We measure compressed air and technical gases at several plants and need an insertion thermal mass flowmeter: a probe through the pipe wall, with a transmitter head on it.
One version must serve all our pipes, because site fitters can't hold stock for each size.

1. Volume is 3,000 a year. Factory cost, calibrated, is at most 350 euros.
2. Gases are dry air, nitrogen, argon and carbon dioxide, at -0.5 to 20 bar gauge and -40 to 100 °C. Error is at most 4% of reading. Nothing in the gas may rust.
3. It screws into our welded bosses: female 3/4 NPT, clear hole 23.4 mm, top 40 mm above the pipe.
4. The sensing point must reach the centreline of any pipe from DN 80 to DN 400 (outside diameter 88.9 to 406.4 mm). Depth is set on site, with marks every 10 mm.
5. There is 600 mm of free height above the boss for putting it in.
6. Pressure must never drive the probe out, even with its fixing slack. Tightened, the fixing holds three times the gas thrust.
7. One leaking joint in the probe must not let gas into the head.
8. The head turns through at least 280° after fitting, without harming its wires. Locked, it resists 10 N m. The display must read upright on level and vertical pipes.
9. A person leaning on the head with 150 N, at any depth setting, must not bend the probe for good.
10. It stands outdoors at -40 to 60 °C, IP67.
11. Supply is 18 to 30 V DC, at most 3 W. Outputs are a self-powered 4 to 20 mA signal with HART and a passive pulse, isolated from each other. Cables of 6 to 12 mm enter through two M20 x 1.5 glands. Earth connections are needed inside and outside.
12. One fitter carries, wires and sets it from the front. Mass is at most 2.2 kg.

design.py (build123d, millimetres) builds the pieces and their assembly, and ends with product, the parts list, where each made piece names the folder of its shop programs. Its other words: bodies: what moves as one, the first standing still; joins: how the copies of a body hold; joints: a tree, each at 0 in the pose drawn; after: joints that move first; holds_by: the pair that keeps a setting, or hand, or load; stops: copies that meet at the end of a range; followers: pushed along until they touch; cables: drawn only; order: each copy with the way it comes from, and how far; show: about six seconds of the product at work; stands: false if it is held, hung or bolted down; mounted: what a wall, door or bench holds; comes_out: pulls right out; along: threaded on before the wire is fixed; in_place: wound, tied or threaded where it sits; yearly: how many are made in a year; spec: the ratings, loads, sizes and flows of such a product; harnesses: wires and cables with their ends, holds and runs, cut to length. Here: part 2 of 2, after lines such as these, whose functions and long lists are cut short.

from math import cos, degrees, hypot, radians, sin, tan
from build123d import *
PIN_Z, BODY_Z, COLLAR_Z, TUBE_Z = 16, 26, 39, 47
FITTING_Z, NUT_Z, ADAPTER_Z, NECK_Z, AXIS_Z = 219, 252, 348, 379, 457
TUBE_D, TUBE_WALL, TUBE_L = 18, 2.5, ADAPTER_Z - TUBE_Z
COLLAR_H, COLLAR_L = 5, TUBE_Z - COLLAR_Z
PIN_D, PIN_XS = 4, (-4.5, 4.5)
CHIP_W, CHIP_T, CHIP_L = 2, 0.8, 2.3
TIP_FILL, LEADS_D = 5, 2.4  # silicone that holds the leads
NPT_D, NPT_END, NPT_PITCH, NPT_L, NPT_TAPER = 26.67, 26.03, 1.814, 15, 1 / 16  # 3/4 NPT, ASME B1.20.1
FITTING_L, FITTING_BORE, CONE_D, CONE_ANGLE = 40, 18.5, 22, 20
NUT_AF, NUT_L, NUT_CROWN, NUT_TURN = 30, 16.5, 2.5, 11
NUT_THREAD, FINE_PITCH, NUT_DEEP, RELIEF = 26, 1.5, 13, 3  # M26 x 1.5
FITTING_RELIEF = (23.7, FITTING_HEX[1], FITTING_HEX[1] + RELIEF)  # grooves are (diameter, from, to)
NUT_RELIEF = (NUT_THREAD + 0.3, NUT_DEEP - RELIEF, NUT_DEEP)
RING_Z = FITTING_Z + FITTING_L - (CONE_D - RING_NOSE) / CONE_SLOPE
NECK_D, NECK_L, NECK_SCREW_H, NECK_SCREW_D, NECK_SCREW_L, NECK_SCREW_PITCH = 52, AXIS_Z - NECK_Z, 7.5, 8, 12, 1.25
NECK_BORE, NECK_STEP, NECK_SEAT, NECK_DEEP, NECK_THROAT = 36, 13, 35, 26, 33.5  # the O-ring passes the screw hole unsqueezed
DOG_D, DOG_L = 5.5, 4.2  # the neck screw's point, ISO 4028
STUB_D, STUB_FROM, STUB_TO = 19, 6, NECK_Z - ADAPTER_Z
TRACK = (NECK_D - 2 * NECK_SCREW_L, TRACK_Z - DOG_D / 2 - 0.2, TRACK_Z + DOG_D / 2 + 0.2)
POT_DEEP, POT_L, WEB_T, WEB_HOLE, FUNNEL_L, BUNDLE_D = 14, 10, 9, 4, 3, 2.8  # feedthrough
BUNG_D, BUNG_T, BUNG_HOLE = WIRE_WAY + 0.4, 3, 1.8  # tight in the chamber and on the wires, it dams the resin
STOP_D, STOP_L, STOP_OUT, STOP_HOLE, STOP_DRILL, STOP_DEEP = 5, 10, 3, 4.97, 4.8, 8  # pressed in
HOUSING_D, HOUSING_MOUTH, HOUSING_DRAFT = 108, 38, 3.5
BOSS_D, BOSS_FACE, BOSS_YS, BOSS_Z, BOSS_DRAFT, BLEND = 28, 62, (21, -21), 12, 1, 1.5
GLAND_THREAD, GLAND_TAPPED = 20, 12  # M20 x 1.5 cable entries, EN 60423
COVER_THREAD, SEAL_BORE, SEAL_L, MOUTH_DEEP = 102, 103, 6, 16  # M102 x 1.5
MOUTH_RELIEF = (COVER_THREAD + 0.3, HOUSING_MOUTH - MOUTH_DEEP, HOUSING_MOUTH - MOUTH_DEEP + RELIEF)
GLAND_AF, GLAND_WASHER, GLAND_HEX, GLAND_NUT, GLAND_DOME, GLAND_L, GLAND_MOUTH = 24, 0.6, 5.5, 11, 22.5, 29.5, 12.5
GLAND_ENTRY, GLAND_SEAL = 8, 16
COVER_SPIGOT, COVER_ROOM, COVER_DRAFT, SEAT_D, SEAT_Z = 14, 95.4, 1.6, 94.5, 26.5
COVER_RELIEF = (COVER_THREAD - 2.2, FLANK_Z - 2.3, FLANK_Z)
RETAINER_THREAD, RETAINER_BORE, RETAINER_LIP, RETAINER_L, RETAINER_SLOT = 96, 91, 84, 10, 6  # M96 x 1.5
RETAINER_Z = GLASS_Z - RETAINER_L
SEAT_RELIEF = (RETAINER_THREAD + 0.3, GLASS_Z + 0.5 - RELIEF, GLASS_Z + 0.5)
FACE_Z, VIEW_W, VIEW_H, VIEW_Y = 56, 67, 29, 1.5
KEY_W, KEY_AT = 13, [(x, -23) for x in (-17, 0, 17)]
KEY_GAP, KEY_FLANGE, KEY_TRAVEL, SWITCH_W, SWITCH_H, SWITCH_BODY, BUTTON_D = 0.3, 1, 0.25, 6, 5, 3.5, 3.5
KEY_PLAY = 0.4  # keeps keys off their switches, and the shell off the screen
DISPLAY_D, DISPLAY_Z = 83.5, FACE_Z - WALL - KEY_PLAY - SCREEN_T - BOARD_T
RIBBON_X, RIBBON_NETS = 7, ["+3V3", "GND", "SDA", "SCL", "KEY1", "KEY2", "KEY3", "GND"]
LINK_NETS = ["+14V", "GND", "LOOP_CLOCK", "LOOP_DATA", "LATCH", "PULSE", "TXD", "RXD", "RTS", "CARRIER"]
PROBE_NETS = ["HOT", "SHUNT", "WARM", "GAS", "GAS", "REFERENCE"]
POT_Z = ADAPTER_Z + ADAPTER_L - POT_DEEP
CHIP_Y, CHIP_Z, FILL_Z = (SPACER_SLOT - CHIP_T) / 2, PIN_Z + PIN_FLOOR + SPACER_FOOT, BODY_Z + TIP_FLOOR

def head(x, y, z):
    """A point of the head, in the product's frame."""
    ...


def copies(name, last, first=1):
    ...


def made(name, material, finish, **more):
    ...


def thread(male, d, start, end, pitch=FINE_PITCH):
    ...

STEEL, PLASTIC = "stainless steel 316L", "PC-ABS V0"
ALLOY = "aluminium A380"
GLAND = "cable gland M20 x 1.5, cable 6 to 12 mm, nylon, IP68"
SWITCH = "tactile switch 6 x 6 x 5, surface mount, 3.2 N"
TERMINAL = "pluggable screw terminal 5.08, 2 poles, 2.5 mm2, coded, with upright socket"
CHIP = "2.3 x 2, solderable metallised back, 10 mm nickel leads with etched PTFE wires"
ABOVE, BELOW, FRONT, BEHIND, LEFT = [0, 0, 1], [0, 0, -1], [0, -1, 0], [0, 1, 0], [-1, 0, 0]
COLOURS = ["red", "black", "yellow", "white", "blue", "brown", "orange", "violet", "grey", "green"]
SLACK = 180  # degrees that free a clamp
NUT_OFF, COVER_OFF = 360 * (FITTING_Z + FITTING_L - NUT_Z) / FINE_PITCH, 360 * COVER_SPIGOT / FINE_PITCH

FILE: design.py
DRAWN_OUT = FITTING_Z - COLLAR_Z - COLLAR_H
PUSHED_IN = NUT_Z + NUT_L + FINE_PITCH * SLACK / 360 - (ADAPTER_Z + STUB_FROM + FITTING_BORE - TUBE_D)
SWIVEL = round(180 - degrees((DOG_D + STOP_D) / TRACK[0]))

product = {
    "name": "Insertion thermal mass flowmeter",
    "yearly": 3000,
    "pieces": {
        **made("Fitting body", STEEL, "stainless steel",
               threads=[thread(True, NUT_THREAD, FITTING_RELIEF[2], FITTING_L), thread(True, NPT_D, 0, NPT_L, NPT_PITCH)]),
        **made("Fitting nut", STEEL, "stainless steel", threads=[thread(False, NUT_THREAD, 0, NUT_RELIEF[1])]),  # silvered
        **made("Clamping ring", "PEEK", "#b8a888 plastic"),
        **made("Guard", STEEL, "stainless steel"),
        **made("Sensor body", STEEL, "stainless steel"),
        **made("Pin sleeve", STEEL, "stainless steel"),
        **made("Spacer", "copper", "copper"),
        **made("Tube collar", STEEL, "stainless steel"),
        **made("Insertion tube", STEEL, "stainless steel"),
        **made("Neck adapter", STEEL, "stainless steel"),
        **made("Tip potting", "silicone", "white rubber"),
        **made("Wire bung", "silicone", "white rubber"),
        # The wires are spread in the resin, each bared and tinned solid for 3 mm against gas in its strands; their room is one bore
        **made("Feedthrough", "cast epoxy", "black plastic"),
        **made("Housing", ALLOY, "#0096d8 paint", threads=[thread(False, COVER_THREAD, MOUTH_RELIEF[2], HOUSING_MOUTH - SEAL_L)]),
        **made("Cover", ALLOY, "#d4d4d4 paint",
               threads=[thread(True, COVER_THREAD, 1 - COVER_SPIGOT, COVER_RELIEF[1]), thread(False, RETAINER_THREAD, RETAINER_Z, SEAT_RELIEF[1])]),
        **made("Window", "soda-lime glass", "clear"),  # its maker also toughens it
        **made("Window gasket", "rubber EPDM", "black rubber"),
        **made("Retaining ring", "PBT-GF30", "black plastic", threads=[thread(True, RETAINER_THREAD, 0, RETAINER_L)]),
        **made("Earth saddle", "stainless steel 304", "stainless steel"),
        **made("Earth clamp", "stainless steel 304", "stainless steel"),
        **made("Carrier", PLASTIC, "black plastic"),
        **made("Display shell", PLASTIC, "#3b3f40 plastic"),
        **made("Key", PLASTIC, "#3b3f40 plastic"),
        **made("Supply board", "FR4", "green"),
        **made("Sensor board", "FR4", "green"),
        **made("Display board", "FR4", "green"),
        "Pt1000": {"bought": f"Pt1000 thin-film sensor, IEC 60751 class A, {CHIP}", "material": "alumina", "finish": "white", "grams": 0.02},
        "Heater": {"bought": f"platinum thin-film heater 100 ohm, 14 V 2 W, {CHIP}", "material": "alumina", "finish": "white", "grams": 0.02},
        "Terminal socket": {"bought": TERMINAL, "material": "pa6", "finish": "green plastic", "grams": 1},
        "Terminal plug": {"bought": TERMINAL, "material": "pa6", "finish": "green plastic", "grams": 3.5},
        "Screen": {"bought": "graphic LCD 71 x 33, four lines, I2C, green LED backlight, solder pins, 3.3 V 0.1 W",
                   "material": "glass", "finish": "#4a8930 plastic", "grams": 22},
        "Switch body": {"bought": SWITCH, "material": "pa6", "finish": "black plastic", "grams": 0.25},
        "Switch button": {"bought": SWITCH, "material": "pom", "finish": "grey plastic", "grams": 0.03},
        "Gland body": {"bought": GLAND, "material": "pa6", "finish": "#d4d4d4 plastic", "grams": 6,
                       "threads": [thread(True, GLAND_THREAD, GLAND_WASHER, -GLAND_ENTRY)]},
        "Gland nut": {"bought": GLAND, "material": "pa6", "finish": "#d4d4d4 plastic", "grams": 4},
        "Gland seal": {"bought": GLAND, "material": "rubber", "finish": "dark grey rubber", "grams": 2},
        "Gland washer": {"bought": GLAND, "material": "rubber", "finish": "black rubber", "grams": 0.2},
        "Neck O-ring": {"bought": "ORING 31x2", "material": "rubber EPDM"},  # silicone grease on it, the neck's bore and its screw
        "Cover O-ring": {"bought": "ORING 98x2", "material": "rubber EPDM"},  # silicone grease on it and the cover's thread
        "Stop pin": {"bought": "ISO2338 5x10", "finish": "stainless steel"},
        "Neck screw": {"bought": "set screw with dog point M8 x 12, ISO 4028", "material": "stainless steel", "finish": "stainless steel",
                       "grams": 3, "threads": [thread(True, NECK_SCREW_D, 0, DOG_L - NECK_SCREW_L, NECK_SCREW_PITCH)]},
        "Earth screw": {"bought": "ISO7045 M4x12", "finish": "stainless steel"},
        "Plain washer": {"bought": "ISO7089 M4", "finish": "stainless steel"},
        "Spring washer": {"bought": "spring lock washer M4, DIN 127 B, 4.1 x 7.6 x 0.9", "material": "stainless steel", "finish": "stainless steel", "grams": 0.2},
        "Carrier screw": {"bought": "TAPPING 4.2x9.5"},
        "Bond screw": {"bought": "TAPPING 4.2x9.5"},
        "Board screw": {"bought": "TAPPING 2.9x9.5"},
        "Display screw": {"bought": "TAPPING 2.2x6.5"},
    },
    "bodies": {
        "fitting": ["Fitting body-1", "Clamping ring-1"],
        "nut": ["Fitting nut-1"],
        "probe": ["Insertion tube-1", "Tube collar-1", "Sensor body-1", "Guard-1", *copies("Pin sleeve", 2), *copies("Spacer", 2),
                  *copies("Pt1000", 2), "Heater-1", "Tip potting-1", "Neck adapter-1", "Stop pin-1", "Wire bung-1", "Feedthrough-1", "Neck O-ring-1"],
        "head": ["Housing-1", "Earth clamp-1", "Plain washer-1", *copies("Earth saddle", 2), *copies("Spring washer", 2), *copies("Earth screw", 2),
                 *copies("Gland body", 2), *copies("Gland washer", 2), *copies("Gland seal", 2), *copies("Gland nut", 2), "Carrier-1",
                 *copies("Carrier screw", 3), "Supply board-1", *copies("Terminal socket", 3), *copies("Terminal plug", 3), "Bond screw-1",
                 "Sensor board-1", *copies("Board screw", 6), "Display shell-1", "Display board-1", "Screen-1",
                 *copies("Switch body", 3), *copies("Display screw", 4)],
        "neck screw": ["Neck screw-1"],
        "cover": ["Cover-1", "Window-1", "Window gasket-1", "Retaining ring-1", "Cover O-ring-1"],
        **{f"key {k}": [f"Key-{k}"] for k in (1, 2, 3)},
        **{f"switch {k}": [f"Switch button-{k}"] for k in (1, 2, 3)},
    },
    "joins": [
        *[[sleeve, "Sensor body-1", "weld"] for sleeve in copies("Pin sleeve", 2)],  # laser seams
        ["Guard-1", "Sensor body-1", "weld"],  # two plug welds in each leg
        ["Sensor body-1", "Tube collar-1", "weld"],  # this and the next two: laser seams of 40 J/mm, between copper chill jaws
        ["Tube collar-1", "Insertion tube-1", "weld"],
        ["Neck adapter-1", "Insertion tube-1", "weld"],  # the jig takes the guard's legs and the stub's flat, so the arrow is true to the pins
        # The chips and the spacer sink into weighed tin-antimony solder in the tinned sleeve, in one heat and without acid
        *[[f"Spacer-{k}", f"{other}-{k}", "solder"] for k in (1, 2) for other in ("Pt1000", "Pin sleeve")],
        ["Spacer-1", "Heater-1", "solder"],
        ["Tip potting-1", "Sensor body-1", "glue"],
        ["Stop pin-1", "Neck adapter-1", "press"],
        ["Feedthrough-1", "Neck adapter-1", "glue"],
        *[[part, "Display board-1", "solder"] for part in ["Screen-1", *copies("Switch body", 3)]],
        *[[socket, "Supply board-1", "solder"] for socket in copies("Terminal socket", 3)],
        ["Display shell-1", "Carrier-1", "snap"],
    ],
    "joints": [
        {"name": "nut", "type": "screw", "on": "fitting", "moves": "nut", "at": [0, 0, NUT_Z], "axis": ABOVE,
         "pitch": FINE_PITCH, "range": [0, NUT_OFF], "comes_out": True},
        {"name": "depth", "type": "turn-slide", "on": "fitting", "moves": "probe", "at": [0, 0, RING_Z], "axis": ABOVE,
         "range": [PUSHED_IN, DRAWN_OUT], "after": {"nut": SLACK}, "holds_by": ["Clamping ring-1", "Insertion tube-1"]},
        {"name": "lock", "type": "screw", "on": "head", "moves": "neck screw", "at": [0, -NECK_D / 2, NECK_Z + NECK_SCREW_H],
         "axis": FRONT, "pitch": NECK_SCREW_PITCH, "range": [0, 360 * NECK_SCREW_L / NECK_SCREW_PITCH], "comes_out": True},
        {"name": "swivel", "type": "hinge", "on": "probe", "moves": "head", "at": [0, 0, NECK_Z + NECK_DEEP / 2], "axis": ABOVE,
         "range": [-SWIVEL, SWIVEL], "after": {"lock": SLACK}, "holds_by": ["Neck screw-1", "Neck adapter-1"]},
        {"name": "cover", "type": "screw", "on": "head", "moves": "cover", "at": head(0, 0, HOUSING_MOUTH), "axis": FRONT,
         "pitch": FINE_PITCH, "range": [0, COVER_OFF], "comes_out": True},
        *[{"name": f"key {k}", "type": "slide", "on": "head", "moves": f"key {k}", "at": head(x, y, FACE_Z), "axis": BEHIND,
           "range": [0, KEY_PLAY + KEY_TRAVEL], "after": {"cover": COVER_OFF}} for k, (x, y) in enumerate(KEY_AT, 1)],
        *[{"name": f"switch {k}", "type": "slide", "on": "head", "moves": f"switch {k}", "at": head(x, y, DISPLAY_Z + SWITCH_H),
           "axis": BEHIND, "range": [0, KEY_TRAVEL]} for k, (x, y) in enumerate(KEY_AT, 1)],
    ],
    "followers": [{"joint": f"switch {k}", "between": [f"Switch button-{k}", f"Key-{k}"], "toward": -1} for k in (1, 2, 3)],
    "stops": [
        {"joint": "nut", "at": 0, "between": ["Fitting nut-1", "Clamping ring-1"]},
        {"joint": "depth.slide", "at": DRAWN_OUT, "between": ["Tube collar-1", "Fitting body-1"]},
        {"joint": "depth.slide", "at": PUSHED_IN, "between": ["Neck adapter-1", "Fitting nut-1"]},
        {"joint": "lock", "at": 0, "between": ["Neck screw-1", "Neck adapter-1"]},
        *[{"joint": "swivel", "at": end, "between": ["Neck screw-1", "Stop pin-1"]} for end in (-SWIVEL, SWIVEL)],
        {"joint": "cover", "at": 0, "between": ["Cover-1", "Housing-1"]},
        *[{"joint": f"key {k}", "at": 0, "between": [f"Key-{k}", "Display shell-1"]} for k in (1, 2, 3)],
        # A key stops when the button under it bottoms in its switch
        *[{"joint": f"key {k}", "at": KEY_PLAY + KEY_TRAVEL, "between": [f"Key-{k}", f"Switch button-{k}"]} for k in (1, 2, 3)],
        *[{"joint": f"switch {k}", "at": KEY_TRAVEL, "between": [f"Switch button-{k}", f"Switch body-{k}"]} for k in (1, 2, 3)],
    ],
    "harnesses": [  # the fitter wires the three plugs in front of the housing, and lands screens on the inner earth terminal
        {"name": "Probe", "after": "Wire bung-1",  # threaded through collar, tube, adapter and bung as each goes on
         "ends": {**{end: {"on": chip, "by": "lead", "at": [x, y, CHIP_Z + CHIP_L], "out": ABOVE, "row": [1, 0, 0], "pitch": 0.8}
                     for end, chip, x, y in (("heater", "Heater-1", PIN_XS[0], -CHIP_Y), ("warm", "Pt1000-1", PIN_XS[0], CHIP_Y),
                                             ("gas", "Pt1000-2", PIN_XS[1], CHIP_Y))},
                  "board": {"board": "Sensor board-1", "ref": "J2", "after": "Board screw-6", "fitted_in_place": True}},
         "holds": {**{pin: {"by": "Tip potting-1", "at": [x, 0, FILL_Z + TIP_FILL / 2], "along": ABOVE} for pin, x in zip(("warm pin", "gas pin"), PIN_XS)},
                   "fork": {"at": [0, 0, COLLAR_Z + 2], "along": ABOVE},
                   "potting": {"by": "Feedthrough-1", "at": [0, 0, POT_Z + BUNG_T + POT_L / 2], "along": ABOVE, "after": "Feedthrough-1"},
                   "funnel": {"at": [0, 0, POT_Z - WEB_T], "along": ABOVE}},
         "runs": [["heater", 12, "warm pin"], ["warm", 12, "warm pin", 12, "fork"], ["gas", 12, "gas pin", 12, "fork"],
                  {"via": ["fork", 348, "funnel"], "cover": "white braid"},  # glass silk, which shields the wires under the seams
                  ["funnel", 18, "potting", 86, head(3, -49, 0), head(14, -39, 11), head(18, -35, 26), head(17, -27, 26), "board"]],
         "wires": [[net, lead, f"board.{pin}", f"AWG30 PTFE {colour}", 0.13 if pin < 3 else 0.001] for pin, (net, lead, colour) in
                   enumerate(zip(PROBE_NETS, [f"{end}.{k}" for end in ("heater", "warm", "gas") for k in (1, 2)], COLOURS), 1)]},
        {"name": "Link", "after": "Board screw-6",
         "ends": {"supply": {"board": "Supply board-1", "ref": "J4"}, "sensor": {"board": "Sensor board-1", "ref": "J1"}},
         "runs": [["supply", 62, head(-12, 25, 20), head(-8, 14, 32), "sensor"]],
         "wires": [[net, f"supply.{pin}", f"sensor.{pin}", f"AWG28 {colour}", 0.18 if pin < 3 else 0.005] for pin, (net, colour) in
                   enumerate(zip(LINK_NETS, COLOURS), 1)]},
        {"name": "Display", "after": "Board screw-6",  # long enough to turn the display, or to hang it clear of the mouth
         "ends": {"sensor": {"board": "Sensor board-1", "ref": "J3", "exit": BELOW}, "display": {"board": "Display board-1", "ref": "J1", "exit": BELOW}},
         "runs": [["sensor", 125, head(RIBBON_X, -28, 32), head(RIBBON_X, -35, 37), head(RIBBON_X, -28, 42), "display"]],
         "cables": [{"kind": "ribbon 8-way", "from": "sensor", "to": "display",
                     "cores": [[net, str(pin), str(pin), "grey", 0.03] for pin, net in enumerate(RIBBON_NETS, 1)]}]},
    ],
    "order": [
        {"put": ["Sensor body-1"]},
        {"put": copies("Pin sleeve", 2), "from": ABOVE, "travel": 30},
        {"put": ["Guard-1"], "from": BELOW, "travel": 25},
        *[step for k, chips in ((1, ["Pt1000-1", "Heater-1"]), (2, ["Pt1000-2"])) for step in (
            {"group": f"insert {k}", "steps": [{"put": [f"Spacer-{k}"]}, {"put": chips, "from": ABOVE, "travel": 5}]},
            {"put": [f"@insert {k}"], "from": ABOVE, "travel": 30})],
        {"put": ["Tube collar-1"], "from": ABOVE, "travel": 10},
        {"put": ["Tip potting-1"], "in_place": "poured"},
        {"put": ["Insertion tube-1"], "from": ABOVE, "travel": 10},
        *[{"put": [copy], "from": ABOVE, "travel": 140} for copy in ("Fitting body-1", "Clamping ring-1", "Fitting nut-1")],
        {"put": ["Neck adapter-1"], "from": ABOVE, "travel": 10},
        {"put": ["Stop pin-1"], "from": BEHIND, "travel": 12},
        {"put": ["Wire bung-1"], "from": ABOVE, "travel": 20},
        {"put": ["Feedthrough-1"], "in_place": "poured"},
        {"put": ["Neck O-ring-1"], "from": ABOVE, "travel": 15},
        {"put": ["Housing-1"], "from": ABOVE, "travel": 35},
        {"put": ["Neck screw-1"], "from": FRONT, "travel": 30},
        *[{"put": [copy], "from": LEFT, "travel": 45} for copy in ("Earth clamp-1", "Earth saddle-1", "Spring washer-1", "Earth screw-1")],
        *[{"put": [f"Gland {part}-{k}" for part in ("body", "washer", "seal", "nut")], "from": LEFT, "travel": 15} for k in (1, 2)],
        {"group": "supply", "steps": [
            {"put": ["Supply board-1"]},
            *[{"put": [f"Terminal socket-{k}", f"Terminal plug-{k}"], "from": FRONT, "travel": 10} for k in (1, 2, 3)]]},
        *[{"put": put, "from": FRONT, "travel": 80} for put in (
            ["Carrier-1"], copies("Carrier screw", 3), ["@supply"], ["Bond screw-1", *copies("Board screw", 3)], ["Sensor board-1"],
            copies("Board screw", 6, 4), ["Plain washer-1"], ["Earth saddle-2"], ["Spring washer-2"], ["Earth screw-2"])],
        {"group": "panel", "steps": [
            {"put": ["Display board-1"]},
            {"put": ["Screen-1"], "from": FRONT, "travel": 10},
            *[{"put": [f"Switch body-{k}", f"Switch button-{k}"], "from": FRONT, "travel": 10} for k in (1, 2, 3)]]},
        {"group": "display", "steps": [
            {"put": ["Display shell-1"]},
            *[{"put": put, "from": BEHIND, "travel": 20} for put in (copies("Key", 3), ["@panel"], copies("Display screw", 4))]]},
        {"put": ["@display"], "from": FRONT, "travel": 20},
        {"group": "glazed cover", "steps": [  # the ring goes a quarter turn past touching
            {"put": ["Cover-1"]},
            *[{"put": [copy], "from": BEHIND, "travel": 45} for copy in ("Window gasket-1", "Window-1", "Retaining ring-1", "Cover O-ring-1")]]},
        {"put": ["@glazed cover"], "from": FRONT, "travel": 40},
    ],
    "show": [
        {"move": {"nut": SLACK}, "seconds": 0.6},
        {"move": {"depth.slide": 150}, "seconds": 1.2},
        {"move": {"depth.slide": 0}, "seconds": 1.2},
        {"move": {"nut": 0, "lock": SLACK}, "seconds": 0.6},
        {"move": {"swivel": -90}, "seconds": 0.8},
        {"move": {"swivel": 0}, "seconds": 0.8},
        {"move": {"lock": 0}, "seconds": 0.3},
        {"light": True, "seconds": 1},
    ],
    "stands": False,
    "mounted": ["Fitting body-1"],
    "spec": {
        "volts": 24, "watts": 3, "ip": 67, "bar": 20, "range_c": [-40, 100], "grams": 1800,  # IP with cables in both glands; gas temperature
        "wetted": ["Insertion tube-1", "Tube collar-1", "Sensor body-1", *copies("Pin sleeve", 2), "Guard-1", "Fitting body-1", "Clamping ring-1"],
        "meets": ["air", "N2", "CO2", "Ar"],
        "hot": {"Heater-1": 130},  # 30 K above the hottest gas
        "mates": [["Fitting body-1", "3/4 NPT"], *[["Housing-1", "M20x1.5", head(-BOSS_FACE, y, BOSS_Z), LEFT] for y in BOSS_YS]],
        "loads": [{"in": "Fitting body-1", "bar": 20}, {"on": "Sensor body-1", "newtons": 510, "way": ABOVE},  # 20 bar, and its thrust on the tube
                  {"on": "Housing-1", "newtons": 150, "way": LEFT}, {"joint": "swivel", "newton_metres": 10}],  # hands on the head
    },
}
